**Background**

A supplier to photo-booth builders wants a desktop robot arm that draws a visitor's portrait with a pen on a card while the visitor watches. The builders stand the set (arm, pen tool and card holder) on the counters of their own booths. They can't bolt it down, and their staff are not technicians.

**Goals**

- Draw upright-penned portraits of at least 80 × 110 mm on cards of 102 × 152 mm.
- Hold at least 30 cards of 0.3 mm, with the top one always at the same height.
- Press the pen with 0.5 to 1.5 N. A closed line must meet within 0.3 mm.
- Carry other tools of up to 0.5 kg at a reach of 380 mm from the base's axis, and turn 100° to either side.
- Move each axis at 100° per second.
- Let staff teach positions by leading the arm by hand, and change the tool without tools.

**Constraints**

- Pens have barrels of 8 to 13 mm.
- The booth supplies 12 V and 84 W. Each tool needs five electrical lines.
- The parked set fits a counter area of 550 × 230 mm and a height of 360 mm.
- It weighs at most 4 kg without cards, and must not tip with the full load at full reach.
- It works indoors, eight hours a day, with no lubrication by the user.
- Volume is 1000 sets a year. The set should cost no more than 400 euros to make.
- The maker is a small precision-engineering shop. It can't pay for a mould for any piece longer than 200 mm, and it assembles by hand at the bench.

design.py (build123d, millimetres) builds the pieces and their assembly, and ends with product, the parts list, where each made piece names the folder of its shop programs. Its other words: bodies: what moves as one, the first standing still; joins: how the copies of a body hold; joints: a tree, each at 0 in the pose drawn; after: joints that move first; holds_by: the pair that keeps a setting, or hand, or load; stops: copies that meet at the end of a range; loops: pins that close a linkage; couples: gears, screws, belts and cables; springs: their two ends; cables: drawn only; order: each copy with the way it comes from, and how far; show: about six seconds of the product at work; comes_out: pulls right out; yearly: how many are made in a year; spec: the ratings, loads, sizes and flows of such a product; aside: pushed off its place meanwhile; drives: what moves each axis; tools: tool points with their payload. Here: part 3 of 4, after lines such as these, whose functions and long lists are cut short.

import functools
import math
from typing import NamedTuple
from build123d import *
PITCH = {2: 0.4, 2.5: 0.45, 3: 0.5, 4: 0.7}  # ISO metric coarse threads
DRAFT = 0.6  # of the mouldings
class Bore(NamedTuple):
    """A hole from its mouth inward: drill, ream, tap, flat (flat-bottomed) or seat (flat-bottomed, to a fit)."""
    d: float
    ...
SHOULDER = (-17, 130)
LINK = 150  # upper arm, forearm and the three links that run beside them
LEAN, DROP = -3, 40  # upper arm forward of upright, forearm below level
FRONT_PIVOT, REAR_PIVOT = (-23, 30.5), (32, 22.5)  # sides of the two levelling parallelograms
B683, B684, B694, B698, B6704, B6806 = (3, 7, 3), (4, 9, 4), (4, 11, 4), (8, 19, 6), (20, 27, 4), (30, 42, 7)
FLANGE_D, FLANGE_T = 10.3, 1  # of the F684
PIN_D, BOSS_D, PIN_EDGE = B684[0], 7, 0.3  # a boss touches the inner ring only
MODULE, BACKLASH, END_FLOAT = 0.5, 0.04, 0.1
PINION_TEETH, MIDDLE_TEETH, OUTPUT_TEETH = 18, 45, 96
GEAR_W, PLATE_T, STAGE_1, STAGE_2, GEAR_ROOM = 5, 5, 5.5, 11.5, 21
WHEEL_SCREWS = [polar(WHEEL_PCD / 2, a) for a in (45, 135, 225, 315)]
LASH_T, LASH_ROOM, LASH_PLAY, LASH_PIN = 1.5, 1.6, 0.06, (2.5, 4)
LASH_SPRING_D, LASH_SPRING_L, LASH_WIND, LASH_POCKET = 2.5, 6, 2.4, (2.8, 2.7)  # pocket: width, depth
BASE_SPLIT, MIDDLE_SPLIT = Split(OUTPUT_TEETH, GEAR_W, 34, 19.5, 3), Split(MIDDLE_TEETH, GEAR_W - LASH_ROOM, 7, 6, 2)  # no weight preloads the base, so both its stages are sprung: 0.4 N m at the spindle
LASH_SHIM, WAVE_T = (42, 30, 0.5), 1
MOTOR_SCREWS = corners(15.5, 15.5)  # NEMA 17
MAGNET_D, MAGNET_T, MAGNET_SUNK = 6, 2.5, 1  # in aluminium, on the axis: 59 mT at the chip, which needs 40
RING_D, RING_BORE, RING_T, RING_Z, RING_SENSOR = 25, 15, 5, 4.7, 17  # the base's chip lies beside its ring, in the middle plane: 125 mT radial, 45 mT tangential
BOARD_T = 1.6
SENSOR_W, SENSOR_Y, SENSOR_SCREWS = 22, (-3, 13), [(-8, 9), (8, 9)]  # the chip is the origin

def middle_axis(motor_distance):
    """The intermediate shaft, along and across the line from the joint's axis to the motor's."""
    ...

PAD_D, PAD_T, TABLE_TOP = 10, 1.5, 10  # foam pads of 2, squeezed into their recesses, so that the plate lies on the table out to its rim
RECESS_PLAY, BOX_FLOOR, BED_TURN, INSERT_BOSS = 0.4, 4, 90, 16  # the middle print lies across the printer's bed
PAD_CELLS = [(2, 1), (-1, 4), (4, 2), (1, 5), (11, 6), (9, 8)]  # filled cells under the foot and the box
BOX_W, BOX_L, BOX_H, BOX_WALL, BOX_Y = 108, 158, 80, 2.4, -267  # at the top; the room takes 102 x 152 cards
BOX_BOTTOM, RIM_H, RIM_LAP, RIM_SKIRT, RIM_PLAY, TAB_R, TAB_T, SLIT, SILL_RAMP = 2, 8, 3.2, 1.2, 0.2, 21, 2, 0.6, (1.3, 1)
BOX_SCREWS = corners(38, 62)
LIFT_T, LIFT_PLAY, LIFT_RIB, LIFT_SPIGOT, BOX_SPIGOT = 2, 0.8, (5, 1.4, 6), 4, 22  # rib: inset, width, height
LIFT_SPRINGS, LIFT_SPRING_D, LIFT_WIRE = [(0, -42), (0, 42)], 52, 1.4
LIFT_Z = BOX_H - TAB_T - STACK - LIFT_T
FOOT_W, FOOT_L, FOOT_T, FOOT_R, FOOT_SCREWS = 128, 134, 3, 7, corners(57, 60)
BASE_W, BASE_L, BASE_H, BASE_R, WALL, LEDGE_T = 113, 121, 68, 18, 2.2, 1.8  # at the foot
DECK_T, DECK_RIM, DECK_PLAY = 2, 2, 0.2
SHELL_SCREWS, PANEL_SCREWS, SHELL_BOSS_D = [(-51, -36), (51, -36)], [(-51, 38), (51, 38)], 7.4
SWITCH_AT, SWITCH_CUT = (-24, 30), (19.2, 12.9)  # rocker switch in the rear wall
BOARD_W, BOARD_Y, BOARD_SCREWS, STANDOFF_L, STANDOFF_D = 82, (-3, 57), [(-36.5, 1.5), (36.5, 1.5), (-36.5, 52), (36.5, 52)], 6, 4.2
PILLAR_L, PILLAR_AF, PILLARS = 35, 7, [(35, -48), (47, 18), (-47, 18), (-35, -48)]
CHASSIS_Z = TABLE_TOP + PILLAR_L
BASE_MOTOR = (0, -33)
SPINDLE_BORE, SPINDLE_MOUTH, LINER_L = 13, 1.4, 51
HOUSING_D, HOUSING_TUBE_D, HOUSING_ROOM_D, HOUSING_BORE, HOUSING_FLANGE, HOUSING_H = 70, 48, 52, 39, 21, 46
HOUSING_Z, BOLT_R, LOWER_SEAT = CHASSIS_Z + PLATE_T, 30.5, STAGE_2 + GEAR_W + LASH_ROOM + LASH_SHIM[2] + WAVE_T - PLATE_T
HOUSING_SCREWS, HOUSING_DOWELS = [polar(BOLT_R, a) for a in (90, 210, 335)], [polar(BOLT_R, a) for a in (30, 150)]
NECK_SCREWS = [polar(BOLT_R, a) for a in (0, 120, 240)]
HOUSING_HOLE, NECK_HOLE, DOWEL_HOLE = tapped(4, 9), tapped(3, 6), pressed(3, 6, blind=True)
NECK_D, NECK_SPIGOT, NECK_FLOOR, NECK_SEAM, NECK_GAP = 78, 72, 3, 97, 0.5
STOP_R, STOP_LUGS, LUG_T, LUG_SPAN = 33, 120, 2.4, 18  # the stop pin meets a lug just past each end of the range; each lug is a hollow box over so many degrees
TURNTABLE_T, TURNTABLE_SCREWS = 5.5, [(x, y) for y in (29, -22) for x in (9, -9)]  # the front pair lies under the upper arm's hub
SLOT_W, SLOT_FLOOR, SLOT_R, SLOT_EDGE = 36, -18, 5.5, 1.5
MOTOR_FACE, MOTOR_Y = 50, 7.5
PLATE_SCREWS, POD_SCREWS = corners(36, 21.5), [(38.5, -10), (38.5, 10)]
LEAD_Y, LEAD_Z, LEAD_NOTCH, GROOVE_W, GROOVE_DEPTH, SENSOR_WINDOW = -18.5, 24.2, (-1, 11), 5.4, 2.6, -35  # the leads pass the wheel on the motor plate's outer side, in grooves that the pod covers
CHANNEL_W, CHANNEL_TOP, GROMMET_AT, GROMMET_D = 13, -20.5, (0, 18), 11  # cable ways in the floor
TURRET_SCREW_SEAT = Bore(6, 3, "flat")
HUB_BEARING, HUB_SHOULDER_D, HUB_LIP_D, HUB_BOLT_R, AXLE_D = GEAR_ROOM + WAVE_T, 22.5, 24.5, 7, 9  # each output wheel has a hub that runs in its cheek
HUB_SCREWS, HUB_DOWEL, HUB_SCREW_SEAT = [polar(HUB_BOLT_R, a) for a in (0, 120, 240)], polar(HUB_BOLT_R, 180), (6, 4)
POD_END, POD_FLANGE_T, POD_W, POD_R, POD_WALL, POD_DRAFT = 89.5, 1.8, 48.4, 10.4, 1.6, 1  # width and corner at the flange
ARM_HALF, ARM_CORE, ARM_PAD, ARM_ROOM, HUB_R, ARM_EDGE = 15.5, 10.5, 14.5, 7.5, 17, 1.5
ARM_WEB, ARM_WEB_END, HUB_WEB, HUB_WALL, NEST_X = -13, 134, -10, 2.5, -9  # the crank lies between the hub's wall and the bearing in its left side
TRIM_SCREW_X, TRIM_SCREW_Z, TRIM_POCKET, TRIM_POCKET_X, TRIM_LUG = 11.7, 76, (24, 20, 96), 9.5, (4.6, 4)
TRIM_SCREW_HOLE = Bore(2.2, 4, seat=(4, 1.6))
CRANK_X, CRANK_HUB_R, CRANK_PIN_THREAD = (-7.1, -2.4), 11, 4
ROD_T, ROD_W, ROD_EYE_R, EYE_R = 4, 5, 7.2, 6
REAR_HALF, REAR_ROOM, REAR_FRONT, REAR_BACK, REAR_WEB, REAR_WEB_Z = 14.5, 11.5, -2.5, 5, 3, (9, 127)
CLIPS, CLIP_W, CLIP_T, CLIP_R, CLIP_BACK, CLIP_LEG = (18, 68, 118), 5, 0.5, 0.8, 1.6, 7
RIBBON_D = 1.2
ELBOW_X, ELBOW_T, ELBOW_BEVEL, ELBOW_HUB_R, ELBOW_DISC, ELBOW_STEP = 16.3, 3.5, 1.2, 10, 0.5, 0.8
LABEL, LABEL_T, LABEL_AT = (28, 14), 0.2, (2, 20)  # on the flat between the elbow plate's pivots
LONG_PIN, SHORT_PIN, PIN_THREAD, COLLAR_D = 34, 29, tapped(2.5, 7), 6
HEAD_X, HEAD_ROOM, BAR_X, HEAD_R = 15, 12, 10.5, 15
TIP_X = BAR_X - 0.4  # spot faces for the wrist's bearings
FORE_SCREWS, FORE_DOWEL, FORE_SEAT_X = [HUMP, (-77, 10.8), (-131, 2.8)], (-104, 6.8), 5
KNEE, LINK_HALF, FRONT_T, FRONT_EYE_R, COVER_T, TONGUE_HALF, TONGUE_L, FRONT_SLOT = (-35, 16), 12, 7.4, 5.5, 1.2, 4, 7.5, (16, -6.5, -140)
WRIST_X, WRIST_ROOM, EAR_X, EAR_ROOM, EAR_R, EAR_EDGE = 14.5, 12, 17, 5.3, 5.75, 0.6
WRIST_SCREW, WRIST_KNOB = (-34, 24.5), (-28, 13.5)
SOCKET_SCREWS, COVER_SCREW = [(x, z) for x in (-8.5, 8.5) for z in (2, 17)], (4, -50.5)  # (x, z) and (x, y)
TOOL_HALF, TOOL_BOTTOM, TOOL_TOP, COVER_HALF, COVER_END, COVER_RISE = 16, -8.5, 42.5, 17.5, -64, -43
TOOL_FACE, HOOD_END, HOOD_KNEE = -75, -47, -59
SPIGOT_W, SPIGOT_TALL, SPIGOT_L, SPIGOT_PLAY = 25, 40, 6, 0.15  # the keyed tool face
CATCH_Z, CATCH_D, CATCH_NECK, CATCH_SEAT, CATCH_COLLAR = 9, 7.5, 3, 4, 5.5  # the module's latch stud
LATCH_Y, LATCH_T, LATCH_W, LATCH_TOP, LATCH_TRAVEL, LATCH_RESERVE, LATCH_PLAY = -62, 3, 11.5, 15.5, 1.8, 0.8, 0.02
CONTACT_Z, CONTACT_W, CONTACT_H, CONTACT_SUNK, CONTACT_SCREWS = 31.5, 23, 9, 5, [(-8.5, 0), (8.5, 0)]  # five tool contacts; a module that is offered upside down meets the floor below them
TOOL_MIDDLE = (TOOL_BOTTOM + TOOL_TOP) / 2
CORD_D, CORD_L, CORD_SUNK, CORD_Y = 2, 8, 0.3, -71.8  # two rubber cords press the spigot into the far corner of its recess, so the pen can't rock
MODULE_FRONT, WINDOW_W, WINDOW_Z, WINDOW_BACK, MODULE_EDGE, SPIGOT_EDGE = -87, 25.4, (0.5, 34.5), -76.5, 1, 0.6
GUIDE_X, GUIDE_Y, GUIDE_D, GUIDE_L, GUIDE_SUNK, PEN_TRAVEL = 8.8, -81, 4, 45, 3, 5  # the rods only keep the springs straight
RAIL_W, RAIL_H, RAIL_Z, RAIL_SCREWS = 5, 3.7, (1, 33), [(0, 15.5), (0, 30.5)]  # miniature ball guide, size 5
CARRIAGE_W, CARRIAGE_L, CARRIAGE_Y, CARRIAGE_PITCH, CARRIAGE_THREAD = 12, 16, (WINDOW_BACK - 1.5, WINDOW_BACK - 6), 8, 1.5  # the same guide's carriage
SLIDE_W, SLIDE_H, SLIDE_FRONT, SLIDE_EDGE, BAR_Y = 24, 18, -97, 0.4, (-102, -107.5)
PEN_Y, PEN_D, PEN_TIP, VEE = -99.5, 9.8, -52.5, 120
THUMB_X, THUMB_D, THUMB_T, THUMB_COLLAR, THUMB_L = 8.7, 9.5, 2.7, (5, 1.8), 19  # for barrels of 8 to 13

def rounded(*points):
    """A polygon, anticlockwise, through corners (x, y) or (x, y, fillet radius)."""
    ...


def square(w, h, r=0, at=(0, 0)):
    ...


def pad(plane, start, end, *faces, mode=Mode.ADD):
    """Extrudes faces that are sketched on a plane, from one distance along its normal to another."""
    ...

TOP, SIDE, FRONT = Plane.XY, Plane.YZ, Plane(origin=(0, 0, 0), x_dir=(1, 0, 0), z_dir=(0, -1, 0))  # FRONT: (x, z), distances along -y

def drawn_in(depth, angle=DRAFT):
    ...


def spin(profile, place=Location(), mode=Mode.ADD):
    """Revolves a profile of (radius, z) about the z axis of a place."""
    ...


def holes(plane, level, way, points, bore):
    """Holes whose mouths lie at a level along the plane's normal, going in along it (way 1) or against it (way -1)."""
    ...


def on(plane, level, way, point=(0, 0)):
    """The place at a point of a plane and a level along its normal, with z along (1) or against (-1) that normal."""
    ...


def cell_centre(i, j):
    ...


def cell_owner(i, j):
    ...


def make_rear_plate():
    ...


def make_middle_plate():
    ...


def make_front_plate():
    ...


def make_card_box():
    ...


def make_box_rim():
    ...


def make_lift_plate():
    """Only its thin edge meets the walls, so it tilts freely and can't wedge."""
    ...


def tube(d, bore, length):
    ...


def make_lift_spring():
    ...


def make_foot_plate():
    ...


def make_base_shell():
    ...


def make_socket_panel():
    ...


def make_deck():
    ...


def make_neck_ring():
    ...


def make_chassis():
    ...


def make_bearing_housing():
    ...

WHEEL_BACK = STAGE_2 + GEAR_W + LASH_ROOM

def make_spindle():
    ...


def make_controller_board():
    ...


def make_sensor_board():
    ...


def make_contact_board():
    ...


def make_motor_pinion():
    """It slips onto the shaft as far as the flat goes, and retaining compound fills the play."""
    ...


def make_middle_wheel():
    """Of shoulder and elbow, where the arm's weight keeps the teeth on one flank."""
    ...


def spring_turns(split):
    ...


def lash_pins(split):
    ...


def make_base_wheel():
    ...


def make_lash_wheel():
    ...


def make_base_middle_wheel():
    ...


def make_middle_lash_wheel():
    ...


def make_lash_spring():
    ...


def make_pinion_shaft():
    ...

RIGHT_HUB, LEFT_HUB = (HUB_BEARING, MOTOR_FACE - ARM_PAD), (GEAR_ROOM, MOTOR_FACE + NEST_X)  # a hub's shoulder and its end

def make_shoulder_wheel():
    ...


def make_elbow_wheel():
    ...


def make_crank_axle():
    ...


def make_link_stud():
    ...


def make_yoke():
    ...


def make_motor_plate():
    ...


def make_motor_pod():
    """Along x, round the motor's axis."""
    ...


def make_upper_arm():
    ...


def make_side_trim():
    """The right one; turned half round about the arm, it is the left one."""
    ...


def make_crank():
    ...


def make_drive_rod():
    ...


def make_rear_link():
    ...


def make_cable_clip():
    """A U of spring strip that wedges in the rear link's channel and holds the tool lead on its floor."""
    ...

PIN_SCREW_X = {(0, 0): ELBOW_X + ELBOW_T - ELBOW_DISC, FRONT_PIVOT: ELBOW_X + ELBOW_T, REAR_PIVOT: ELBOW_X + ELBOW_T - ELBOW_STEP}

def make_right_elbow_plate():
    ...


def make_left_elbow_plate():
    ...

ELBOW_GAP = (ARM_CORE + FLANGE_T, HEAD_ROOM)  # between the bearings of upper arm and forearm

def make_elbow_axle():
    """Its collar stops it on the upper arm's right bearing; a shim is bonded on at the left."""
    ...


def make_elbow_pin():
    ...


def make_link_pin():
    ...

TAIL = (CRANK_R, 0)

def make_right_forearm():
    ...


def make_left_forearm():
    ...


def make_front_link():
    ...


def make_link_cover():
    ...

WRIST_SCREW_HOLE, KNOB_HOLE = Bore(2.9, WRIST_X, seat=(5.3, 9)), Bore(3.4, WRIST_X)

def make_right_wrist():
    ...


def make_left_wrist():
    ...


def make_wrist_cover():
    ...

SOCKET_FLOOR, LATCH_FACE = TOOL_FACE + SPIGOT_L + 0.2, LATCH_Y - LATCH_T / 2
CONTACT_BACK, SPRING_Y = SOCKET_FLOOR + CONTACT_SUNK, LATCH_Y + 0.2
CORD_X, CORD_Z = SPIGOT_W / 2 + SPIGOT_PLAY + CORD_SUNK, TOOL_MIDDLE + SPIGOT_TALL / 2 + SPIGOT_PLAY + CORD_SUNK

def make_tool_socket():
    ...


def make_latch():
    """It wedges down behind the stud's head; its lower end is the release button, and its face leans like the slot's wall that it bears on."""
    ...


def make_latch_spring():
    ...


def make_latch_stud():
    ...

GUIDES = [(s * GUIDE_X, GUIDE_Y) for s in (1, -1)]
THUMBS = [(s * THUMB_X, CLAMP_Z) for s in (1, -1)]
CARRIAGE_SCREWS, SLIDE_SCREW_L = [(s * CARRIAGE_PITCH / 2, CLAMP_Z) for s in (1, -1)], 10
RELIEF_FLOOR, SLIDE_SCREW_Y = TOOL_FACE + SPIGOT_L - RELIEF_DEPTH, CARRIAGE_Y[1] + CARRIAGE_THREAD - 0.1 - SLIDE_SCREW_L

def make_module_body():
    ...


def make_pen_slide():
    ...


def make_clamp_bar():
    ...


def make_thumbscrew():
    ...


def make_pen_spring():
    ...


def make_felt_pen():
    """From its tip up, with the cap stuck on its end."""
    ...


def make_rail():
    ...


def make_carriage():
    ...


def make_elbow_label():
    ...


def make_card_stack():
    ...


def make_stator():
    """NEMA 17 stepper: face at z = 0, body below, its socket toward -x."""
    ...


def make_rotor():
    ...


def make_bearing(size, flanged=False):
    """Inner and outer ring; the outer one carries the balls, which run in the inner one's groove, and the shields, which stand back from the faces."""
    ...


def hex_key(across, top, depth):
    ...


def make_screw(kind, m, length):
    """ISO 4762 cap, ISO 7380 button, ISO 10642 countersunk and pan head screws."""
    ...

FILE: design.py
def make_shoulder_screw():
    """Precision shoulder screw with a short thread."""
    end = -ROD_T - CRANK_PIN_THREAD
    with BuildPart() as part:
        spin([(0, end), (1.5, end), (1.5, -ROD_T), (PIN_D / 2, -ROD_T), (PIN_D / 2, 0), (3, 0), (3, 3), (0, 3)])
        hex_key(2, 3, 2)
    return part.part


@functools.cache
def make_pin(d, length, edge=None):
    """Dowels, disc magnets, cords and pads."""
    r, edge = d / 2, edge or d / 10
    with BuildPart() as part:
        spin([(0, 0), (r - edge, 0), (r, edge), (r, length - edge), (r - edge, length), (0, length)])
    return part.part


@functools.cache
def make_insert(m, length):
    with BuildPart() as part:
        spin([(m / 2, 0), (m / 2, -length), (m / 2 + 0.5, -length), (m / 2 + 0.5, 0)])
    return part.part


def make_wave_washer(d, bore):
    return tube(d, bore, WAVE_T)


def make_grommet():
    r, t = GROMMET_D / 2, SLOT_FLOOR - CHANNEL_TOP
    with BuildPart() as part:
        spin([(4, -1.2), (r + 0.8, -1.2), (r + 1.5, 0), (r, 0), (r, t), (r + 1.5, t), (r + 0.8, t + 1.2), (4, t + 1.2)])
    return part.part


def make_pillar():
    with BuildPart() as part:
        with BuildSketch():
            RegularPolygon(PILLAR_AF / 2, 6, major_radius=False)
        extrude(amount=PILLAR_L)
        for level, way in ((0, 1), (PILLAR_L, -1)):
            holes(TOP, level, way, [(0, 0)], Bore(4, 10))
    return part.part


def make_switch():
    with BuildPart() as part:
        pad(TOP, -17.1, -11, square(7.8, 4.8))
        pad(TOP, -11, 0, square(19, 12.7))
        pad(TOP, 0, 2, square(21, 15))
        pad(FRONT, -5, 5, rounded((-8.3, 2), (8.3, 2), (8.3, 5.1), (-8.3, 2.2)))
    return part.part


# ---- Where everything stands
def level(place):
    """The same point, with the product's axes."""
    return Pos(place.position)


FLIP = Rot(180, 0, 0)
AT_SHOULDER = Pos(0, *SHOULDER)
AT_TURRET = Pos(0, 0, SHOULDER[1])
AT_UPPER = AT_SHOULDER * Rot(LEAN, 0, 0)
AT_CRANK = AT_SHOULDER * Rot(DROP, 0, 0)
AT_ROD = level(AT_CRANK * Pos(0, *TAIL)) * Rot(LEAN, 0, 0)
AT_REAR = AT_SHOULDER * Pos(0, *REAR_PIVOT) * Rot(LEAN, 0, 0)
AT_ELBOW = level(AT_UPPER * Pos(0, 0, LINK))
AT_FORE = AT_ELBOW * Rot(DROP, 0, 0)
AT_FRONT = AT_ELBOW * Pos(0, *FRONT_PIVOT) * Rot(DROP, 0, 0)
AT_WRIST = level(AT_FORE * Pos(0, -LINK, 0))
AT_BOX = Pos(0, BOX_Y, BOX_FLOOR)
AT_FOOT = Pos(0, 0, TABLE_TOP - FOOT_T)
AT_BOARD = AT_FOOT * Pos(0, 0, STANDOFF_L)
AT_CONTACTS = AT_WRIST * on(FRONT, -CONTACT_BACK, 1, (0, CONTACT_Z))
SIDES = (1, -1)  # the right drive turns the upper arm, the left one the crank


def half_play(teeth):
    """The angle by which a wheel turns from the middle of its mesh to a flank."""
    return math.degrees(BACKLASH / (MODULE * teeth / 2))


class Reducer:
    """The places of one drive's parts. Its frame has z from the motor's face toward the joint, and x toward the motor. In a sprung one, each pinion lies on its wheel's flank."""

    def __init__(self, origin, z, x, motor, hand, output_turn, sprung=False):
        self.frame = Plane(origin, x, z).location
        along, across = middle_axis(motor)
        across *= hand
        meshed = lambda line, turn, teeth: line + 180 + 180 / PINION_TEETH - (turn + sprung * half_play(teeth) - line) * teeth / PINION_TEETH
        middle_turn = meshed(math.degrees(math.atan2(across, along)), output_turn, OUTPUT_TEETH)
        motor_turn = meshed(math.degrees(math.atan2(-across, motor - along)), middle_turn, MIDDLE_TEETH)
        self.output = self.frame * Rot(0, 0, output_turn)
        self.middle = self.frame * Pos(along, across) * Rot(0, 0, middle_turn)
        self.stator = self.frame * Pos(motor, 0)
        self.rotor = self.stator * Rot(0, 0, motor_turn)
        self.sensor = self.frame * Pos(0, 0, PLATE_T) * Rot(0, 0, 90)


DRIVES = [Reducer((0, 0, CHASSIS_Z), (0, 0, 1), (0, -1, 0), -BASE_MOTOR[1], 1, 0, sprung=True),
          Reducer((MOTOR_FACE, *SHOULDER), (-1, 0, 0), (0, 1, 0), MOTOR_Y - SHOULDER[0], -1, -LEAN),
          Reducer((-MOTOR_FACE, *SHOULDER), (1, 0, 0), (0, 1, 0), MOTOR_Y - SHOULDER[0], 1, DROP)]
CHEEKS = DRIVES[1:]

SPLITS = [(DRIVES[0].output * Pos(0, 0, STAGE_2), BASE_SPLIT), (DRIVES[0].middle * Pos(0, 0, STAGE_1), MIDDLE_SPLIT)]
LASH_WHEELS = [at * Pos(0, 0, split.width + (LASH_ROOM - LASH_T) / 2) * Rot(0, 0, 2 * half_play(split.teeth)) for at, split in SPLITS]
LASH_SPRINGS = [at * turn * on(FRONT, LASH_SPRING_L / 2, -1, (split.arm, split.width - LASH_POCKET[1] + LASH_SPRING_D / 2 + 0.02)) for at, split in SPLITS for turn in spring_turns(split)]
LASH_PINS = [at * Pos(*p, LASH_T - LASH_PIN[1]) for at, (_, split) in zip(LASH_WHEELS, SPLITS) for p in lash_pins(split)]
SENSORS = [DRIVES[0].sensor * Rot(0, 0, 90) * Pos(0, RING_SENSOR), *(d.sensor for d in CHEEKS)]
MOTOR_PLATES = [d.frame * Pos(-SHOULDER[0], 0) for d in CHEEKS]
PODS = [AT_TURRET * Pos(0, MOTOR_Y, 0) * Rot(0, 90 - 90 * s, 0) for s in SIDES]
SPINDLE_BEARINGS = [Pos(0, 0, HOUSING_Z + z) for z in (HOUSING_H - B6806[2], LOWER_SEAT)]
MIDDLE_BEARINGS = [d.middle * Pos(0, 0, z) for d in DRIVES for z in (GEAR_ROOM, PLATE_T - B683[2])]
SHOULDER_BEARINGS = [*(d.frame * Pos(0, 0, HUB_BEARING) for d in CHEEKS), AT_SHOULDER * on(SIDE, NEST_X, -1)]
AXLE_BEARING = AT_SHOULDER * on(SIDE, HUB_WALL, 1)
ROD_BEARINGS = [AT_ROD * on(SIDE, -ROD_T / 2, 1, (0, z)) for z in (0, LINK)]
PIVOTS = [(AT_ELBOW, (0, 0), ARM_CORE), (AT_ELBOW, (0, 0), HEAD_X), (AT_REAR, (0, 0), REAR_HALF), (AT_REAR, (0, LINK), REAR_HALF),
          (AT_FRONT, (0, 0), LINK_HALF), (AT_FRONT, (-LINK, 0), TONGUE_HALF), (AT_WRIST, (0, 0), TIP_X)]  # each with the face of its eye
PIVOT_BEARINGS = [at * on(SIDE, s * (x + FLANGE_T), -s, p) for at, p, x in PIVOTS for s in SIDES]
PIN_SCREWS = [*(AT_ELBOW * on(SIDE, s * x, s, p) for p, x in PIN_SCREW_X.items() for s in SIDES), *(AT_WRIST * on(SIDE, s * EAR_X, s, FRONT_PIVOT) for s in SIDES)]
TAIL_PIN_L, DOWEL_L = 16, 10  # the pins that carry bearings are bought ground to h6

if __name__ == "__main__":
    spindle_inner, spindle_outer = make_bearing(B6806)
    middle_inner, middle_outer = make_bearing(B683)
    shoulder_inner, shoulder_outer = make_bearing(B6704)
    axle_inner, axle_outer = make_bearing(B698)
    rod_inner, rod_outer = make_bearing(B694)
    pivot_inner, pivot_outer = make_bearing(B684, flanged=True)
    stator, rotor, motor_pinion, middle_wheel, pinion_shaft, lash_spring = make_stator(), make_rotor(), make_motor_pinion(), make_middle_wheel(), make_pinion_shaft(), make_lash_spring()
    sensor_board, link_stud, motor_plate, motor_pod, side_trim = make_sensor_board(), make_link_stud(), make_motor_plate(), make_motor_pod(), make_side_trim()
    pillar, link_pin, cable_clip, thumbscrew = make_pillar(), make_link_pin(), make_cable_clip(), make_thumbscrew()
    assembly = Compound(children=[
        Location() * make_rear_plate(),  # Rear plate-1
        Rot(0, 0, BED_TURN) * make_middle_plate(),  # Middle plate-1
        Location() * make_front_plate(),  # Front plate-1
        *[Pos(*cell_centre(*c)) * make_pin(PAD_D, PAD_T, 0.2) for c in PAD_CELLS],  # Pad
        *[AT_FOOT * Pos(*p) * make_insert(4, 5) for p in FOOT_SCREWS],  # Plate insert
        *[AT_BOX * Pos(*p) * make_insert(3, 4) for p in BOX_SCREWS],  # Box insert
        AT_BOX * make_card_box(),  # Card box-1
        *[AT_BOX * Pos(*p, BOX_BOTTOM) * make_screw("button", 3, 5) for p in BOX_SCREWS],  # Box screw
        AT_BOX * Pos(0, 0, BOX_H - RIM_H) * make_box_rim(),  # Box rim-1
        *[AT_BOX * Pos(*p, BOX_BOTTOM) * make_lift_spring() for p in LIFT_SPRINGS],  # Lift spring
        AT_BOX * Pos(0, 0, LIFT_Z) * make_lift_plate(),  # Lift plate-1
        AT_BOX * Pos(0, 0, LIFT_Z + LIFT_T) * make_card_stack(),  # Card stack-1
        AT_FOOT * make_foot_plate(),  # Foot plate-1
        *[Pos(*p, TABLE_TOP) * make_screw("sunk", 4, 8) for p in FOOT_SCREWS],  # Foot screw
        *[AT_FOOT * Pos(*p) * tube(STANDOFF_D, 3, STANDOFF_L) for p in BOARD_SCREWS],  # Standoff
        AT_BOARD * make_controller_board(),  # Controller board-1
        *[AT_BOARD * Pos(*p, BOARD_T) * make_screw("button", 3, 5) for p in BOARD_SCREWS],  # Board screw
        Pos(0, 0, TABLE_TOP) * make_base_shell(),  # Base shell-1
        Pos(0, 0, TABLE_TOP) * make_socket_panel(),  # Socket panel-1
        *[Pos(*p, TABLE_TOP) * FLIP * make_insert(3, 4) for p in SHELL_SCREWS + PANEL_SCREWS],  # Shell insert
        *[AT_FOOT * Pos(*p) * FLIP * make_screw("sunk", 3, 8) for p in SHELL_SCREWS + PANEL_SCREWS],  # Shell screw
        Pos(0, 0, TABLE_TOP) * on(FRONT, drawn_in(SWITCH_AT[1]) - BASE_L / 2, -1, SWITCH_AT) * Rot(DRAFT, 0, 0) * make_switch(),  # Power switch-1
        Pos(0, 0, TABLE_TOP + BASE_H - DECK_T) * make_deck(),  # Deck-1
        Pos(0, 0, HOUSING_Z + HOUSING_FLANGE) * make_neck_ring(),  # Neck ring-1
        *[Pos(*p, HOUSING_Z + HOUSING_FLANGE + NECK_FLOOR) * make_screw("cap", 3, 8) for p in NECK_SCREWS],  # Neck screw
        *[Pos(*p, TABLE_TOP) * pillar for p in PILLARS],  # Pillar
        *[AT_FOOT * Pos(*p) * FLIP * make_screw("sunk", 4, 10) for p in PILLARS],  # Pillar screw
        Pos(0, 0, CHASSIS_Z) * make_chassis(),  # Chassis-1
        *[p * make_screw("cap", 4, 12) for p in [Pos(*p, HOUSING_Z) for p in PILLARS] + [Pos(*p, CHASSIS_Z) * FLIP for p in HOUSING_SCREWS]],  # Chassis screw
        Pos(0, 0, HOUSING_Z) * make_bearing_housing(),  # Bearing housing-1
        *[Pos(*p, CHASSIS_Z + 0.5) * make_pin(3, DOWEL_L) for p in HOUSING_DOWELS],  # Dowel
        Pos(0, -STOP_R, NECK_SEAM + TURNTABLE_T - DOWEL_L) * make_pin(3, DOWEL_L),  # Dowel-3
        AT_FORE * on(SIDE, -DOWEL_L / 2, 1, FORE_DOWEL) * make_pin(3, DOWEL_L),  # Dowel-4
        CHEEKS[0].output * Pos(*HUB_DOWEL, RIGHT_HUB[1] - DOWEL_HOLE.depth) * make_pin(3, DOWEL_L),  # Dowel-5
        CHEEKS[1].output * Pos(*HUB_DOWEL, LEFT_HUB[1] - DOWEL_HOLE.depth) * make_pin(3, DOWEL_L),  # Dowel-6
        *[p * spindle_inner for p in SPINDLE_BEARINGS],  # Spindle bearing inner
        *[p * spindle_outer for p in SPINDLE_BEARINGS],  # Spindle bearing outer
        Pos(0, 0, NECK_SEAM) * make_spindle(),  # Spindle-1
        DRIVES[0].frame * Pos(0, 0, WHEEL_BACK + LASH_SHIM[2]) * make_wave_washer(33.6, 30.2),  # Wave washer-1
        DRIVES[0].frame * Pos(0, 0, WHEEL_BACK) * tube(LASH_SHIM[0], LASH_SHIM[1] + 0.1, LASH_SHIM[2]),  # Lash shim-1
        DRIVES[0].frame * Pos(0, 0, RING_Z) * tube(RING_D, RING_BORE, RING_T),  # Ring magnet-1
        DRIVES[0].frame * Pos(0, 0, RING_Z) * tube(SPINDLE_BORE - 0.05, SPINDLE_BORE - 1, LINER_L),  # Cable liner-1
        *[d.stator * stator for d in DRIVES],  # Stator
        *[d.rotor * rotor for d in DRIVES],  # Rotor
        *[d.stator * Pos(*p, PLATE_T) * make_screw("sunk", 3, 8) for d in DRIVES for p in MOTOR_SCREWS],  # Motor screw
        *[d.rotor * Pos(0, 0, STAGE_1) * motor_pinion for d in DRIVES],  # Motor pinion
        *[d.middle * pinion_shaft for d in DRIVES],  # Pinion shaft
        *[d.middle * Pos(0, 0, STAGE_1) * middle_wheel for d in CHEEKS],  # Middle wheel
        *[p * middle_inner for p in MIDDLE_BEARINGS],  # Middle bearing inner
        *[p * middle_outer for p in MIDDLE_BEARINGS],  # Middle bearing outer
        SPLITS[0][0] * make_base_wheel(),  # Base wheel-1
        SPLITS[1][0] * make_base_middle_wheel(),  # Base middle wheel-1
        LASH_WHEELS[0] * make_lash_wheel(),  # Lash wheel-1
        LASH_WHEELS[1] * make_middle_lash_wheel(),  # Middle lash wheel-1
        *[p * lash_spring for p in LASH_SPRINGS],  # Lash spring
        *[p * make_pin(*LASH_PIN) for p in LASH_PINS],  # Lash pin
        *[DRIVES[0].output * Pos(*p, STAGE_2) * FLIP * make_screw("sunk", 3, 12) for p in WHEEL_SCREWS],  # Spindle screw
        CHEEKS[0].output * make_shoulder_wheel(),  # Shoulder wheel-1
        CHEEKS[1].output * make_elbow_wheel(),  # Elbow wheel-1
        *[CHEEKS[0].output * Pos(*p, STAGE_2 + HUB_SCREW_SEAT[1]) * FLIP * make_screw("cap", 3, 25) for p in HUB_SCREWS],  # Arm screw
        *[CHEEKS[1].output * Pos(*p, STAGE_2 + HUB_SCREW_SEAT[1]) * FLIP * make_screw("cap", 3, 30) for p in HUB_SCREWS],  # Crank screw
        CHEEKS[1].frame * Pos(0, 0, GEAR_ROOM) * make_wave_washer(23, 20.2),  # Hub washer-1
        *[p * sensor_board for p in SENSORS],  # Sensor board
        *[at * Pos(*p, BOARD_T) * make_screw("cap", 2, 5) for at in SENSORS for p in SENSOR_SCREWS],  # Sensor screw
        AT_TURRET * make_yoke(),  # Yoke-1
        AT_TURRET * Pos(*GROMMET_AT, CHANNEL_TOP) * make_grommet(),  # Grommet-1
        *[AT_TURRET * Pos(*p, SLOT_FLOOR - TURRET_SCREW_SEAT.depth) * make_screw("cap", 3, 12) for p in TURNTABLE_SCREWS],  # Turret screw
        *[d.frame * Pos(0, 0, STAGE_2 + MAGNET_SUNK - MAGNET_T) * make_pin(MAGNET_D, MAGNET_T, 0.15) for d in CHEEKS],  # Magnet
        *[p * shoulder_inner for p in SHOULDER_BEARINGS],  # Shoulder bearing inner
        *[p * shoulder_outer for p in SHOULDER_BEARINGS],  # Shoulder bearing outer
        AXLE_BEARING * axle_inner,  # Axle bearing inner-1
        AXLE_BEARING * axle_outer,  # Axle bearing outer-1
        *[p * motor_plate for p in MOTOR_PLATES],  # Motor plate
        *[at * Pos(*p) * FLIP * make_screw("sunk", 3, 10) for at in MOTOR_PLATES for p in PLATE_SCREWS],  # Plate screw
        *[p * motor_pod for p in PODS],  # Motor pod
        *[at * Pos(*p, -POD_FLANGE_T) * FLIP * make_screw("button", 3, 6) for at in MOTOR_PLATES for p in POD_SCREWS],  # Pod screw
        AT_UPPER * make_upper_arm(),  # Upper arm-1
        *[AT_UPPER * Rot(0, 0, 90 - 90 * s) * side_trim for s in SIDES],  # Side trim
        *[AT_UPPER * on(FRONT, ARM_HALF - TRIM_SCREW_HOLE.seat[1], 1, (s * TRIM_SCREW_X, TRIM_SCREW_Z)) * make_screw("pan", 1.9, 6.5) for s in SIDES],  # Trim screw
        AT_SHOULDER * on(SIDE, 0, 1) * make_crank_axle(),  # Crank axle-1
        AT_CRANK * make_crank(),  # Crank-1
        AT_CRANK * on(SIDE, ROD_T / 2, 1, TAIL) * make_shoulder_screw(),  # Crank pin-1
        AT_ROD * make_drive_rod(),  # Drive rod-1
        *[p * rod_inner for p in ROD_BEARINGS],  # Rod bearing inner
        *[p * rod_outer for p in ROD_BEARINGS],  # Rod bearing outer
        *[p * pivot_inner for p in PIVOT_BEARINGS],  # Pivot bearing inner
        *[p * pivot_outer for p in PIVOT_BEARINGS],  # Pivot bearing outer
        AT_REAR * make_rear_link(),  # Rear link-1
        *[AT_REAR * on(SIDE, 0, s) * link_stud for s in SIDES],  # Link stud
        *[AT_REAR * Pos(0, CLIP_BACK, z) * cable_clip for z in CLIPS],  # Cable clip
        AT_ELBOW * make_right_elbow_plate(),  # Right elbow plate-1
        AT_ELBOW * make_left_elbow_plate(),  # Left elbow plate-1
        *[AT_ELBOW * on(SIDE, s * (ELBOW_X + ELBOW_T), s, LABEL_AT) * make_elbow_label() for s in SIDES],  # Elbow label
        AT_ELBOW * on(SIDE, 0, 1) * make_elbow_axle(),  # Elbow axle-1
        AT_ELBOW * on(SIDE, 0, 1, REAR_PIVOT) * make_elbow_pin(),  # Elbow pin-1
        AT_ELBOW * on(SIDE, -ELBOW_GAP[0], -1) * tube(COLLAR_D, PIN_D + 0.1, ELBOW_GAP[1] - ELBOW_GAP[0]),  # Shim-1
        *[at * on(SIDE, 0, 1, p) * link_pin for at, p in ((AT_ELBOW, FRONT_PIVOT), (AT_WRIST, FRONT_PIVOT), (AT_WRIST, (0, 0)))],  # Link pin
        *[p * make_screw("sunk", 2.5, 8) for p in PIN_SCREWS],  # Pin screw
        AT_FORE * make_right_forearm(),  # Right forearm-1
        AT_FORE * make_left_forearm(),  # Left forearm-1
        AT_FORE * on(SIDE, -TAIL_PIN_L / 2, 1, TAIL) * make_pin(PIN_D, TAIL_PIN_L),  # Tail pin-1
        *[AT_FORE * on(SIDE, -FORE_SEAT_X, -1, p) * make_screw("cap", 2.5, 10) for p in FORE_SCREWS],  # Forearm screw
        AT_FRONT * make_front_link(),  # Front link-1
        AT_FRONT * make_link_cover(),  # Link cover-1
        AT_WRIST * make_right_wrist(),  # Right wrist-1
        AT_WRIST * make_left_wrist(),  # Left wrist-1
        AT_WRIST * on(SIDE, WRIST_SCREW_HOLE.seat[1] - WRIST_X, -1, WRIST_SCREW) * make_screw("cap", 2.5, 10),  # Forearm screw-4
        AT_WRIST * on(SIDE, -WRIST_X, -1, WRIST_KNOB) * make_screw("cap", 3, 20),  # Wrist screw-1
        AT_WRIST * make_wrist_cover(),  # Wrist cover-1
        *[AT_WRIST * Pos(s * COVER_SCREW[0], COVER_SCREW[1], TOOL_BOTTOM) * FLIP * make_screw("button", 2.5, 6) for s in SIDES],  # Cover screw
        AT_WRIST * make_tool_socket(),  # Tool socket-1
        *[AT_WRIST * on(FRONT, -SOCKET_FLOOR, 1, p) * make_screw("sunk", 3, 20) for p in SOCKET_SCREWS],  # Socket screw
        *[AT_WRIST * p * make_pin(CORD_D, CORD_L) for p in (on(SIDE, -CORD_L / 2, 1, (CORD_Y, CORD_Z)), Pos(CORD_X, CORD_Y, TOOL_MIDDLE - CORD_L / 2))],  # Grip cord
        AT_CONTACTS * make_contact_board(),  # Contact board-1
        *[AT_CONTACTS * Pos(*p, BOARD_T) * make_screw("pan", 1.9, 6.5) for p in CONTACT_SCREWS],  # Contact screw
        AT_WRIST * make_latch(),  # Latch-1
        AT_WRIST * Pos(0, SPRING_Y, LATCH_TOP) * make_latch_spring(),  # Latch spring-1
        AT_WRIST * make_module_body(),  # Module body-1
        AT_WRIST * on(FRONT, -TOOL_FACE - SPIGOT_L, -1, (0, CATCH_Z)) * make_latch_stud(),  # Latch stud-1
        *[AT_WRIST * Pos(*p, TOOL_BOTTOM + GUIDE_SUNK) * make_pin(GUIDE_D, GUIDE_L) for p in GUIDES],  # Guide rod
        *[AT_WRIST * Pos(*p, WINDOW_Z[0] + SLIDE_H) * make_pen_spring() for p in GUIDES],  # Pen spring
        AT_WRIST * make_rail(),  # Rail-1
        AT_WRIST * make_carriage(),  # Carriage-1
        *[AT_WRIST * on(FRONT, -RELIEF_FLOOR, -1, p) * make_screw("sunk", 2.5, 8) for p in RAIL_SCREWS],  # Rail screw
        AT_WRIST * make_pen_slide(),  # Pen slide-1
        *[AT_WRIST * on(FRONT, -SLIDE_SCREW_Y, 1, p) * make_screw("cap", 2, SLIDE_SCREW_L) for p in CARRIAGE_SCREWS],  # Slide screw
        AT_WRIST * make_clamp_bar(),  # Clamp bar-1
        *[AT_WRIST * on(FRONT, -BAR_Y[1], 1, p) * thumbscrew for p in THUMBS],  # Thumbscrew
        AT_WRIST * Pos(0, PEN_Y, PEN_TIP) * Rot(0, 0, -65) * make_felt_pen(),  # Felt pen-1
    ])


# ---- The product
def n(name, *numbers):
    return [f"{name}-{k}" for k in numbers]


def run_of(name, first, last):
    return n(name, *range(first, last + 1))


def rings(name, *numbers):
    return n(f"{name} inner", *numbers) + n(f"{name} outer", *numbers)


def point(place, x=0, y=0, z=0):
    return [round(v, 3) for v in (place * Pos(x, y, z)).position]


def way(place, x=0, y=0, z=0):
    return [round(v, 5) for v in (Rot(*place.orientation) * Pos(x, y, z)).position]


def made(material, finish, *names, **more):
    return {name: {"folder": name.lower().replace(" ", "_"), "material": material, "finish": finish, **more} for name in names}


def bought(what, *names, **more):
    return {name: {"bought": what, **more} for name in names}


def thread(male, d, start, end):
    return {"male": male, "d": d, "pitch": PITCH[d], "from": list(start), "to": list(end)}


def hinge(name, parent, child, at, axis=(1, 0, 0), **more):
    return {"name": name, "type": "hinge", "on": parent, "moves": child, "at": at, "axis": list(axis), **more}


def put(copies, direction=(0, 0, 1), travel=20):
    return {"put": [copies] if isinstance(copies, str) else copies, "from": list(direction), "travel": travel}


def first(copies):
    return {"put": [copies] if isinstance(copies, str) else copies}


def group(name, *steps):
    return {"group": name, "steps": list(steps)}


def lead(d, finish, *stations):
    """A cable through (body, point) stations; it leaves each midway between the directions of the way in and the way out."""
    points = [Vector(*p) for _, p in stations]
    ways = [((b - p).normalized() if b != p else Vector()) + ((p - a).normalized() if a != p else Vector()) for a, p, b in zip(points[:1] + points, points, points[1:] + points[-1:])]
    return {"d": d, "finish": finish, "through": [[body, [round(v, 2) for v in p], [round(v, 3) for v in w.normalized()]] for (body, _), p, w in zip(stations, points, ways)]}


def pen_at(x, y, lift=0.0):
    """The axes' values that put the pen's tip over a point of the card, measured from its middle."""
    reach = math.hypot(x, BOX_Y + y) + PEN_Y + SHOULDER[0]
    rise = BOX_FLOOR + BOX_H - TAB_T + lift - PEN_TIP - SHOULDER[1]
    slope, fold = math.degrees(math.atan2(rise, reach)), math.degrees(math.acos(math.hypot(reach, rise) / (2 * LINK)))
    return {"base": round(math.degrees(math.atan2(x, -BOX_Y - y)), 2), "shoulder": round(90 - slope - fold - LEAN, 2), "elbow": round(fold - slope - DROP, 2)}


def stroke(points, seconds):
    """Over the start, down until the slide has sprung in by 1, along the line and up again."""
    up, down = lambda p: pen_at(*p, 8) | {"pen": 0}, lambda p: pen_at(*p, -0.8) | {"pen": 1}
    return [{"move": up(points[0]), "seconds": 0.4}, {"move": down(points[0]), "seconds": 0.15},
            *({"move": down(p), "seconds": round(seconds / len(points), 2), "steady": True} for p in points[1:]), {"move": up(points[-1]), "seconds": 0.15}]


AXES = ("base", "shoulder", "elbow")
MIDDLE_WHEELS, OUTPUT_WHEELS = ["Base middle wheel-1", *n("Middle wheel", 1, 2)], ["Base wheel-1", "Shoulder wheel-1", "Elbow wheel-1"]
UP, DOWN, RIGHT, LEFT, REAR, AHEAD = (0, 0, 1), (0, 0, -1), (1, 0, 0), (-1, 0, 0), (0, 1, 0), (0, -1, 0)
ALU, BLACK, WHITE, BLACK_PLASTIC, WHITE_PLASTIC = "aluminium 6061-T6", "#1d1d20 paint", "#eeedf3 paint", "#1b1b1f plastic", "#eeedf3 plastic"
MOTOR = "stepper motor NEMA 17, 42 x 34, 1.8 deg, 1.3 A, 0.28 N m, short shaft 5 x 11 with a flat, 6-pin PH socket"
GUIDE = "miniature ball guide slide, size 5, preloaded, carriage 12 x 16, rail 32 long and tapped M2.5"
A2 = {"material": "stainless steel 304", "finish": "stainless steel"}  # screws beside a sensor's magnet
MOTOR_TORQUE, GEAR_EFFICIENCY = 0.28, 0.92


def gear_steps(k, out):
    """Drive k's intermediate shaft, and its motor on its plate; out is the way to the motor."""
    plate, wheel, inward = ("Chassis-1" if k == 1 else f"Motor plate-{k - 1}"), ("@base middle wheel" if k == 1 else f"Middle wheel-{k - 1}"), [-v for v in out]
    return [group(f"middle shaft {k}", first(f"Pinion shaft-{k}"), put(wheel, out, 12)), put(f"@middle shaft {k}", out, 70),
            group(f"motor {k}", first([f"Stator-{k}", f"Rotor-{k}"]), put(f"Motor pinion-{k}", inward, 10)),
            group(f"motor plate {k}", first(plate), put(rings("Middle bearing", 2 * k), inward, 6), put(f"@motor {k}", out), put(run_of("Motor screw", 4 * k - 3, 4 * k), inward, 12),
                  put(f"Sensor board-{k}", inward, 10), put(n("Sensor screw", 2 * k - 1, 2 * k), inward, 10),
                  *([put(run_of("Pillar", 1, 4), out, 10), put(run_of("Chassis screw", 1, 4), inward, 15)] if k == 1 else [])),
            put(f"@motor plate {k}", out, 70)]


def lash_set(wheel, *springs):
    """A lash wheel gives way by about 0.4 degrees at most, so it counts to the body of its wheel"""
    return [wheel, *n("Lash spring", *springs), *n("Lash pin", *springs)]


def split_steps(name, wheel, lash, *springs):
    """A scissor gear: the springs are laid in, and the lash wheel is set over them and wound."""
    return [group(f"{name} lash", first(lash), put(n("Lash pin", *springs), UP, 6)), group(name, first(wheel), put(n("Lash spring", *springs), UP, 6), put(f"@{name} lash", UP, 6))]


def hub_steps(k, wheel, screws, out):
    """An output wheel of the turret; k is 1 on the right and 2 on the left."""
    inward = [-v for v in out]
    return [group(f"output wheel {k}", first(wheel), put(f"Dowel-{k + 4}", inward, 8), put(f"Magnet-{k}", out, 5), *[put("Hub washer-1", inward, 26)] * (k == 2)),
            put(f"@output wheel {k}", out, 55), put(n(screws, 1, 2, 3), out, 50)]


def eye_steps(k):
    """The two flanged bearings of pivot k."""
    return [put(rings("Pivot bearing", 2 * k - 1), RIGHT, 6), put(rings("Pivot bearing", 2 * k), LEFT, 6)]


BOARD_TOP = TABLE_TOP - FOOT_T + STANDOFF_L + BOARD_T
MOTOR_PLUGS, SENSOR_PLUGS, TOOL_PLUG, SWITCH_PLUG = [(0, 2), (21, 2), (-21, 2)], [(-24, 24), (24, 24), (-35, 24)], (0, 24), (-35.5, 37.8)  # on the controller board
PLUG_Z = BOARD_TOP + 6


def in_base(*points):
    return [("frame", p) for p in points]


def cheek_leads(k, s):
    """Motor and sensor leads of one cheek: a service loop beside the base's motor, up the spindle, along the yoke's floor, and through the motor plate into its grooves."""
    side = lambda body, *points: [(body, (s * x, y, z)) for x, y, z in points]
    groove = MOTOR_FACE - GROOVE_DEPTH / 2
    motor = lead(2.2, "black rubber", ("frame", (*MOTOR_PLUGS[k], PLUG_Z)), *side("frame", (24, 0, 28), (34, -9, 30), (40, -21, 30), (40, -32, 30), (33, -39, 30), (26, -32, 30), (25.5, -15, 32), (17, -4, 35), (6, -1.5, 39), (3, -1, 47)),
                 *side("turret", (3, -1, 60), (3, -1, 94), (5.5, 0, 103), (13, 4, 107), (24, 7.5, 107.2), (41.5, 7.5, 107.2), (groove, 0.5, 107.2), (groove, -12.5, 107.2), (groove, -19.5, 114.2), (groove, -19, 121), (53, -18, 128), (62, -16, 130), (74.5, -15.5, 130)))
    x, y = SENSOR_PLUGS[k]
    sensor = lead(1.6, "grey rubber", *in_base((x, y, PLUG_Z), (x, y - 3, 30)), *side("frame", (38, 6, 35), (43, -14, 36), (43, -32, 36), (36, -39, 36), (29, -32, 36), (28, -12, 37.5), (14, -7, 39), (4, -4.5, 42), (1.5, -4, 48)),
                  *side("turret", (1.5, -4, 60), (1.5, -4, 94), (3.5, -3.5, 101.5), (11, 0, 104.2), (22, 4.5, 105), (31, 5, 105.5), (43.5, 5, 105.5), (groove, 0, 104.8), (groove, -17, 104.8), (groove, -23.5, 110), (groove, -32, 117.5), (45, -36.5, 123), (42, -35, 128.5), (42, -30, 130)))
    return [motor, sensor]

def tool_lead(x):
    """One of the five cores of the flat tool lead; it is folded to and fro over the controller."""
    along = lambda body, place, *points: [(body, point(place, x, y, z)) for y, z in points]
    lying = REAR_WEB - RIBBON_D / 2 - 0.05
    return lead(RIBBON_D, "black rubber", *along("frame", Location(), (TOOL_PLUG[1], PLUG_Z), (20, 24.5), (14, 24.5), (10.2, 28.2), (14, 32), (50, 32), (53.8, 35.8), (50, 39.5), (10, 39.5), (3.5, 46)),
                *along("turret", Location(), (3.5, 60), (3.5, 95), (6, 103.5), (12, 105), (17.3, 108), (18.5, 114), (24, 128), (21, 144)),
                *along("rear link", AT_REAR, (3.4, 1), (lying, 12), (lying, 68), (lying, 122), (-1, 137), (-2.9, 150)), *along("elbow plates", AT_ELBOW, (20, 34), (3, 43.5), (-12, 41)),
                *along("front link", AT_FRONT, (-1, 7.5), (-9, 6.2), (-20, 9.8), (-35, 16.2), (-50, 15.3), (-85, 10.4), (-120, 5.6), (-132, 1.5)),
                *along("wrist", AT_WRIST, (-10, 29), (-16, 21.5), (-27, 18.9), (-36, 18.9), (-42, 23), (-50, 25.8), (CONTACT_BACK + 4.6, 25.8), (CONTACT_BACK + 1, 29.4)))


def switch_lead(s):
    x, y, z = SWITCH_AT[0] - s * 2.5, SWITCH_PLUG[1] + s * 2, TABLE_TOP + SWITCH_AT[1]
    return lead(1.8, "red rubber", *in_base((SWITCH_PLUG[0], y, PLUG_Z), (SWITCH_PLUG[0] + 4, y - 4, 28 + s), (-15 + s, 24, 27), (-9 + s, 8, 27), (-11 + s, -3, 27 - s), (-16 + s, -5, 32), (-19 - s, 4, z - 1), (x, 30, z), (x, BASE_L / 2 - 17, z)))


product = {
    "name": "Desktop portrait drawing robot arm",
    "yearly": 1000,
    "pieces": {
        **made("PETG", "#26262e plastic", "Rear plate", "Middle plate", "Front plate"),
        **made("ABS", "#151313 plastic", "Card box", "Box rim", "Lift plate"),
        **made("ABS", WHITE_PLASTIC, "Base shell", "Neck ring", "Side trim", "Link cover", "Wrist cover"),
        **made("PA6-GF30", WHITE_PLASTIC, "Tool socket"),
        **made("ABS", BLACK_PLASTIC, "Socket panel", "Motor pod"),
        **made("acetal (POM)", BLACK_PLASTIC, "Latch"),
        **made("acrylic", "#2a2a30 plastic", "Deck"),
        **made("aluminium 5052-H32", BLACK, "Foot plate"),
        **made(ALU, "aluminium", "Chassis", "Bearing housing", "Motor plate"),
        **made(ALU, WHITE, "Spindle"), **made("aluminium A356", WHITE, "Yoke"),
        **made(ALU, BLACK, "Upper arm", "Crank", "Drive rod", "Rear link", "Right elbow plate", "Left elbow plate", "Right forearm", "Left forearm", "Front link", "Right wrist", "Left wrist", "Module body", "Pen slide", "Clamp bar"),
        **made("aluminium 7075-T6", "aluminium", "Base wheel", "Shoulder wheel", "Elbow wheel"),
        **made("brass C360", "brass", "Middle wheel", "Base middle wheel", "Lash wheel"),
        **made("alloy steel 42CrMo4", "steel", "Motor pinion"),
        **made("case-hardening steel 16MnCr5", "steel", "Pinion shaft"),
        **made("stainless steel 303", "stainless steel", "Elbow axle", "Elbow pin", "Link pin", "Link stud", "Crank axle", "Latch stud", "Middle lash wheel"),
        **made("stainless steel 304", "stainless steel", "Cable clip", flexible=True),
        **made("spring steel", "steel", "Lift spring", "Latch spring", "Pen spring", "Lash spring"),
        **made("FR4", "green plastic", "Controller board", "Sensor board", "Contact board"),
        **made("stainless steel 303", "stainless steel", "Thumbscrew", threads=[thread(True, 3, (0, 0, -2), (0, 0, -THUMB_L))]),
        **bought(MOTOR, "Stator", material="steel", finish="#3a3a3e paint", grams=175, threads=[thread(False, 3, (*p, 0), (*p, -4.5)) for p in MOTOR_SCREWS]),
        **bought(MOTOR, "Rotor", material="steel", finish="steel", grams=45),
        **bought("ball bearing 6806 ZZ, 30 x 42 x 7", "Spindle bearing inner", "Spindle bearing outer", material="steel", finish="steel", grams=12),
        **bought("BEARING 683", "Middle bearing inner", "Middle bearing outer"),
        **bought("ball bearing 6704 ZZ, 20 x 27 x 4", "Shoulder bearing inner", "Shoulder bearing outer", material="steel", finish="steel", grams=3),
        **bought("BEARING 698", "Axle bearing inner", "Axle bearing outer"),
        **bought("ball bearing 694 ZZ, 4 x 11 x 4", "Rod bearing inner", "Rod bearing outer", material="steel", finish="steel"),
        **bought("flanged ball bearing F684 ZZ, 4 x 9 x 4", "Pivot bearing inner", "Pivot bearing outer", material="steel", finish="steel"),
        **bought(GUIDE, "Rail", material="stainless steel", finish="steel", threads=[thread(False, 2.5, (x, WINDOW_BACK, z), (x, WINDOW_BACK - RAIL_H, z)) for x, z in RAIL_SCREWS]),
        **bought(GUIDE, "Carriage", material="stainless steel", finish="steel", grams=3.5, threads=[thread(False, 2, (x, CARRIAGE_Y[1], z), (x, CARRIAGE_Y[1] + CARRIAGE_THREAD, z)) for x, z in CARRIAGE_SCREWS]),
        **bought("wave washer 30 x 33.6, 1.5 free", "Wave washer", material="spring steel", finish="steel", grams=0.5),
        **bought("wave washer 20 x 23, 1.6 free", "Hub washer", material="spring steel", finish="steel", grams=0.3),
        **bought("precision shim 4 x 6 x 0.5", "Shim", material="steel", finish="steel"),
        **bought("shim DIN 988 30 x 42 x 0.5", "Lash shim", material="steel", finish="steel"),
        **bought("ring magnet NdFeB N42, 25 x 15 x 5, magnetised across", "Ring magnet", material="steel", finish="nickel", grams=12),
        **bought("disc magnet NdFeB N42, 6 x 2.5, magnetised across", "Magnet", material="steel", finish="nickel", grams=0.5),
        **bought("self-adhesive EPDM foam pad 10 x 2", "Pad", material="foam", finish="black rubber"),
        **bought("rubber grommet, 8 bore, for an 11 hole in 2.5 sheet", "Grommet", material="rubber", finish="black rubber"),
        **bought("PVC tube 13 x 12, cut to 51", "Cable liner", material="PVC", finish="white plastic"),
        **bought("rubber cord 2, NBR 50 Shore, cut to 8", "Grip cord", material="rubber", finish="black rubber"),
        **bought("self-adhesive PVC label 28 x 14, printed LEAD BY THE TOOL", "Elbow label", material="PVC", finish="#f2c530 plastic"),
        **bought("hexagon spacer M4 x 35", "Pillar", material="aluminium", finish="aluminium", threads=[thread(False, 4, (0, 0, 0), (0, 0, 10)), thread(False, 4, (0, 0, PILLAR_L), (0, 0, PILLAR_L - 10))]),
        **bought("precision shoulder screw, shoulder 4 x 4, thread M3 x 4, head 6 x 3", "Crank pin", material="steel", finish="blackened steel", threads=[thread(True, 3, (0, 0, -ROD_T), (0, 0, -ROD_T - CRANK_PIN_THREAD))]),
        **bought("felt pen, 0.7 tip", "Felt pen", material="PP", finish=BLACK_PLASTIC, grams=8),
        **bought("40 cards 102 x 152", "Card stack", material="card", finish="white paper", grams=150, prop=True),
        **bought("SWITCH rocker", "Power switch"), **bought("STANDOFF M3x6", "Standoff"),
        **bought("INSERT M4x5", "Plate insert"), **bought("INSERT M3x4", "Shell insert", "Box insert"),
        **bought("ISO2338 3x10", "Dowel"), **bought("ISO2338 4x45", "Guide rod"), **bought("ISO2338 4x16", "Tail pin"), **bought("ISO2338 2.5x4", "Lash pin"),
        **bought("ISO10642 M4x8", "Foot screw", finish="blackened steel"), **bought("ISO10642 M4x10", "Pillar screw"),
        **bought("ISO10642 M3x8", "Shell screw", "Motor screw"), **bought("ISO10642 M3x10", "Plate screw"), **bought("ISO10642 M3x20", "Socket screw"),
        **bought("ISO10642 M2.5x8", "Pin screw", finish="#55555a paint"), **bought("ISO10642 M2.5x8", "Rail screw"), **bought("ISO4762 M2x10", "Slide screw", finish="blackened steel"),
        **bought("ISO10642 M3x12", "Spindle screw", **A2), **bought("ISO4762 M3x25", "Arm screw", **A2), **bought("ISO4762 M3x30", "Crank screw", **A2), **bought("ISO4762 M2x5", "Sensor screw", **A2),
        **bought("ISO4762 M4x12", "Chassis screw"), **bought("ISO4762 M3x8", "Neck screw"), **bought("ISO4762 M3x12", "Turret screw"),
        **bought("ISO4762 M3x20", "Wrist screw", finish="blackened steel"), **bought("ISO4762 M2.5x10", "Forearm screw", finish="blackened steel"),
        **bought("ISO7380 M3x5", "Board screw", "Box screw"), **bought("ISO7380 M3x6", "Pod screw", finish="blackened steel"), **bought("ISO7380 M2.5x6", "Cover screw"),
        **bought("TAPPING 1.9x6.5", "Trim screw", "Contact screw", finish="blackened steel"),
    },
    "bodies": {
        "frame": ["Foot plate-1"],
        "lift": ["Lift plate-1", "Card stack-1"],
        "turret": ["Spindle-1", "Dowel-3", *n("Spindle bearing inner", 1, 2), "Wave washer-1", "Lash shim-1", "Ring magnet-1", "Cable liner-1", "Grommet-1", "Base wheel-1", *lash_set("Lash wheel-1", 1, 2, 3), *run_of("Spindle screw", 1, 4),
                   "Yoke-1", *run_of("Turret screw", 1, 4), *n("Shoulder bearing outer", 1, 2), *run_of("Middle bearing outer", 3, 6), *n("Motor plate", 1, 2), *run_of("Plate screw", 1, 8), *n("Stator", 2, 3), *run_of("Motor screw", 5, 12),
                   *n("Sensor board", 2, 3), *run_of("Sensor screw", 3, 6), *n("Motor pod", 1, 2), *run_of("Pod screw", 1, 4), *n("Link stud", 1, 2), *n("Pivot bearing inner", 5, 6)],
        "upper arm": ["Upper arm-1", *n("Side trim", 1, 2), *n("Trim screw", 1, 2), "Shoulder wheel-1", "Dowel-5", *n("Arm screw", 1, 2, 3), "Magnet-1", "Shoulder bearing inner-1",
                      "Shoulder bearing outer-3", "Axle bearing outer-1", *n("Pivot bearing outer", 1, 2)],
        "crank": ["Crank-1", "Crank axle-1", "Elbow wheel-1", "Dowel-6", *n("Crank screw", 1, 2, 3), "Magnet-2", "Hub washer-1", *n("Shoulder bearing inner", 2, 3), "Axle bearing inner-1", "Crank pin-1", "Rod bearing inner-1"],
        "drive rod": ["Drive rod-1", *n("Rod bearing outer", 1, 2)],
        "forearm": ["Right forearm-1", "Left forearm-1", "Dowel-4", "Tail pin-1", "Rod bearing inner-2", *n("Forearm screw", 1, 2, 3), *n("Pivot bearing outer", 3, 4, 13, 14)],
        "rear link": ["Rear link-1", *n("Cable clip", 1, 2, 3), *run_of("Pivot bearing outer", 5, 8)],
        "elbow plates": ["Right elbow plate-1", "Left elbow plate-1", *n("Elbow label", 1, 2), "Elbow axle-1", "Elbow pin-1", "Shim-1", "Link pin-1", *run_of("Pin screw", 1, 6), *n("Pivot bearing inner", 1, 2, 3, 4, 7, 8, 9, 10)],
        "front link": ["Front link-1", "Link cover-1", *run_of("Pivot bearing outer", 9, 12)],
        "wrist": ["Right wrist-1", "Left wrist-1", *n("Link pin", 2, 3), *n("Pin screw", 7, 8), *run_of("Pivot bearing inner", 11, 14), "Forearm screw-4", "Wrist screw-1", "Wrist cover-1", *n("Cover screw", 1, 2),
                  "Tool socket-1", *n("Grip cord", 1, 2), *run_of("Socket screw", 1, 4), "Contact board-1", *n("Contact screw", 1, 2), "Latch spring-1"],
        "latch": ["Latch-1"],
        "pen module": ["Module body-1", "Latch stud-1", "Rail-1", *n("Rail screw", 1, 2), *n("Guide rod", 1, 2), *n("Pen spring", 1, 2)],
        "pen": ["Pen slide-1", "Carriage-1", *n("Slide screw", 1, 2), "Clamp bar-1", *n("Thumbscrew", 1, 2), "Felt pen-1"],
        **{f"{axis} middle": [f"Pinion shaft-{k}", MIDDLE_WHEELS[k - 1], *n("Middle bearing inner", 2 * k - 1, 2 * k), *lash_set("Middle lash wheel-1", 4, 5) * (k == 1)] for k, axis in enumerate(AXES, 1)},
        **{f"{axis} rotor": [f"Rotor-{k}", f"Motor pinion-{k}"] for k, axis in enumerate(AXES, 1)},
    },
    "joins": [
        *([a, b, "press"] for copies, b in (
            (n("Plate insert", 1, 2), "Rear plate-1"), ([*n("Plate insert", 3, 4), *n("Box insert", 1, 2)], "Middle plate-1"), (n("Box insert", 3, 4), "Front plate-1"),
            (run_of("Standoff", 1, 4), "Foot plate-1"), (n("Shell insert", 1, 2), "Base shell-1"), (n("Shell insert", 3, 4), "Socket panel-1"),
            ([*n("Dowel", 1, 2), *n("Spindle bearing outer", 1, 2), "Middle bearing outer-1"], "Bearing housing-1"), (["Middle bearing outer-2"], "Chassis-1"), (["Dowel-3"], "Spindle-1"),
            (n("Lash pin", 1, 2, 3), "Lash wheel-1"), (n("Lash pin", 4, 5), "Middle lash wheel-1"), (["Dowel-5"], "Shoulder wheel-1"), (["Dowel-6"], "Elbow wheel-1"),
            ([*n("Shoulder bearing outer", 1, 2), *n("Middle bearing outer", 3, 5), *n("Link stud", 1, 2)], "Yoke-1"), (["Middle bearing outer-4"], "Motor plate-1"), (["Middle bearing outer-6"], "Motor plate-2"),
            (["Shoulder bearing outer-3", "Axle bearing outer-1", *n("Pivot bearing outer", 1, 2)], "Upper arm-1"),
            (n("Rod bearing outer", 1, 2), "Drive rod-1"), (run_of("Pivot bearing outer", 5, 8), "Rear link-1"), (run_of("Pivot bearing outer", 9, 12), "Front link-1"),
            (["Dowel-4", "Tail pin-1", *n("Pivot bearing outer", 3, 13)], "Right forearm-1"), (n("Pivot bearing outer", 4, 14), "Left forearm-1"),
            (["Latch stud-1", *n("Guide rod", 1, 2)], "Module body-1"), *(([wheel], f"Pinion shaft-{k}") for k, wheel in enumerate(MIDDLE_WHEELS, 1))) for a in copies),
        *([f"Pad-{k}", f"{cell_owner(*cell).title()} plate-1", "glue"] for k, cell in enumerate(PAD_CELLS, 1)), *([f"Motor pinion-{k}", f"Rotor-{k}", "glue"] for k in (1, 2, 3)),
        ["Elbow label-1", "Right elbow plate-1", "glue"], ["Elbow label-2", "Left elbow plate-1", "glue"],
        ["Link cover-1", "Front link-1", "glue"], ["Ring magnet-1", "Spindle-1", "glue"], ["Cable liner-1", "Spindle-1", "glue"], ["Magnet-1", "Shoulder wheel-1", "glue"], ["Magnet-2", "Elbow wheel-1", "glue"],
        ["Spindle bearing inner-1", "Spindle-1", "glue"], ["Crank axle-1", "Crank-1", "glue"], ["Shim-1", "Elbow axle-1", "glue"], *([cord, "Tool socket-1", "glue"] for cord in n("Grip cord", 1, 2)),
        ["Card stack-1", "Lift plate-1", "rests"], ["Box rim-1", "Card box-1", "snap"],
        ["Power switch-1", "Base shell-1", "snap"], ["Grommet-1", "Yoke-1", "snap"], *([clip, "Rear link-1", "clamp"] for clip in n("Cable clip", 1, 2, 3)),
    ],
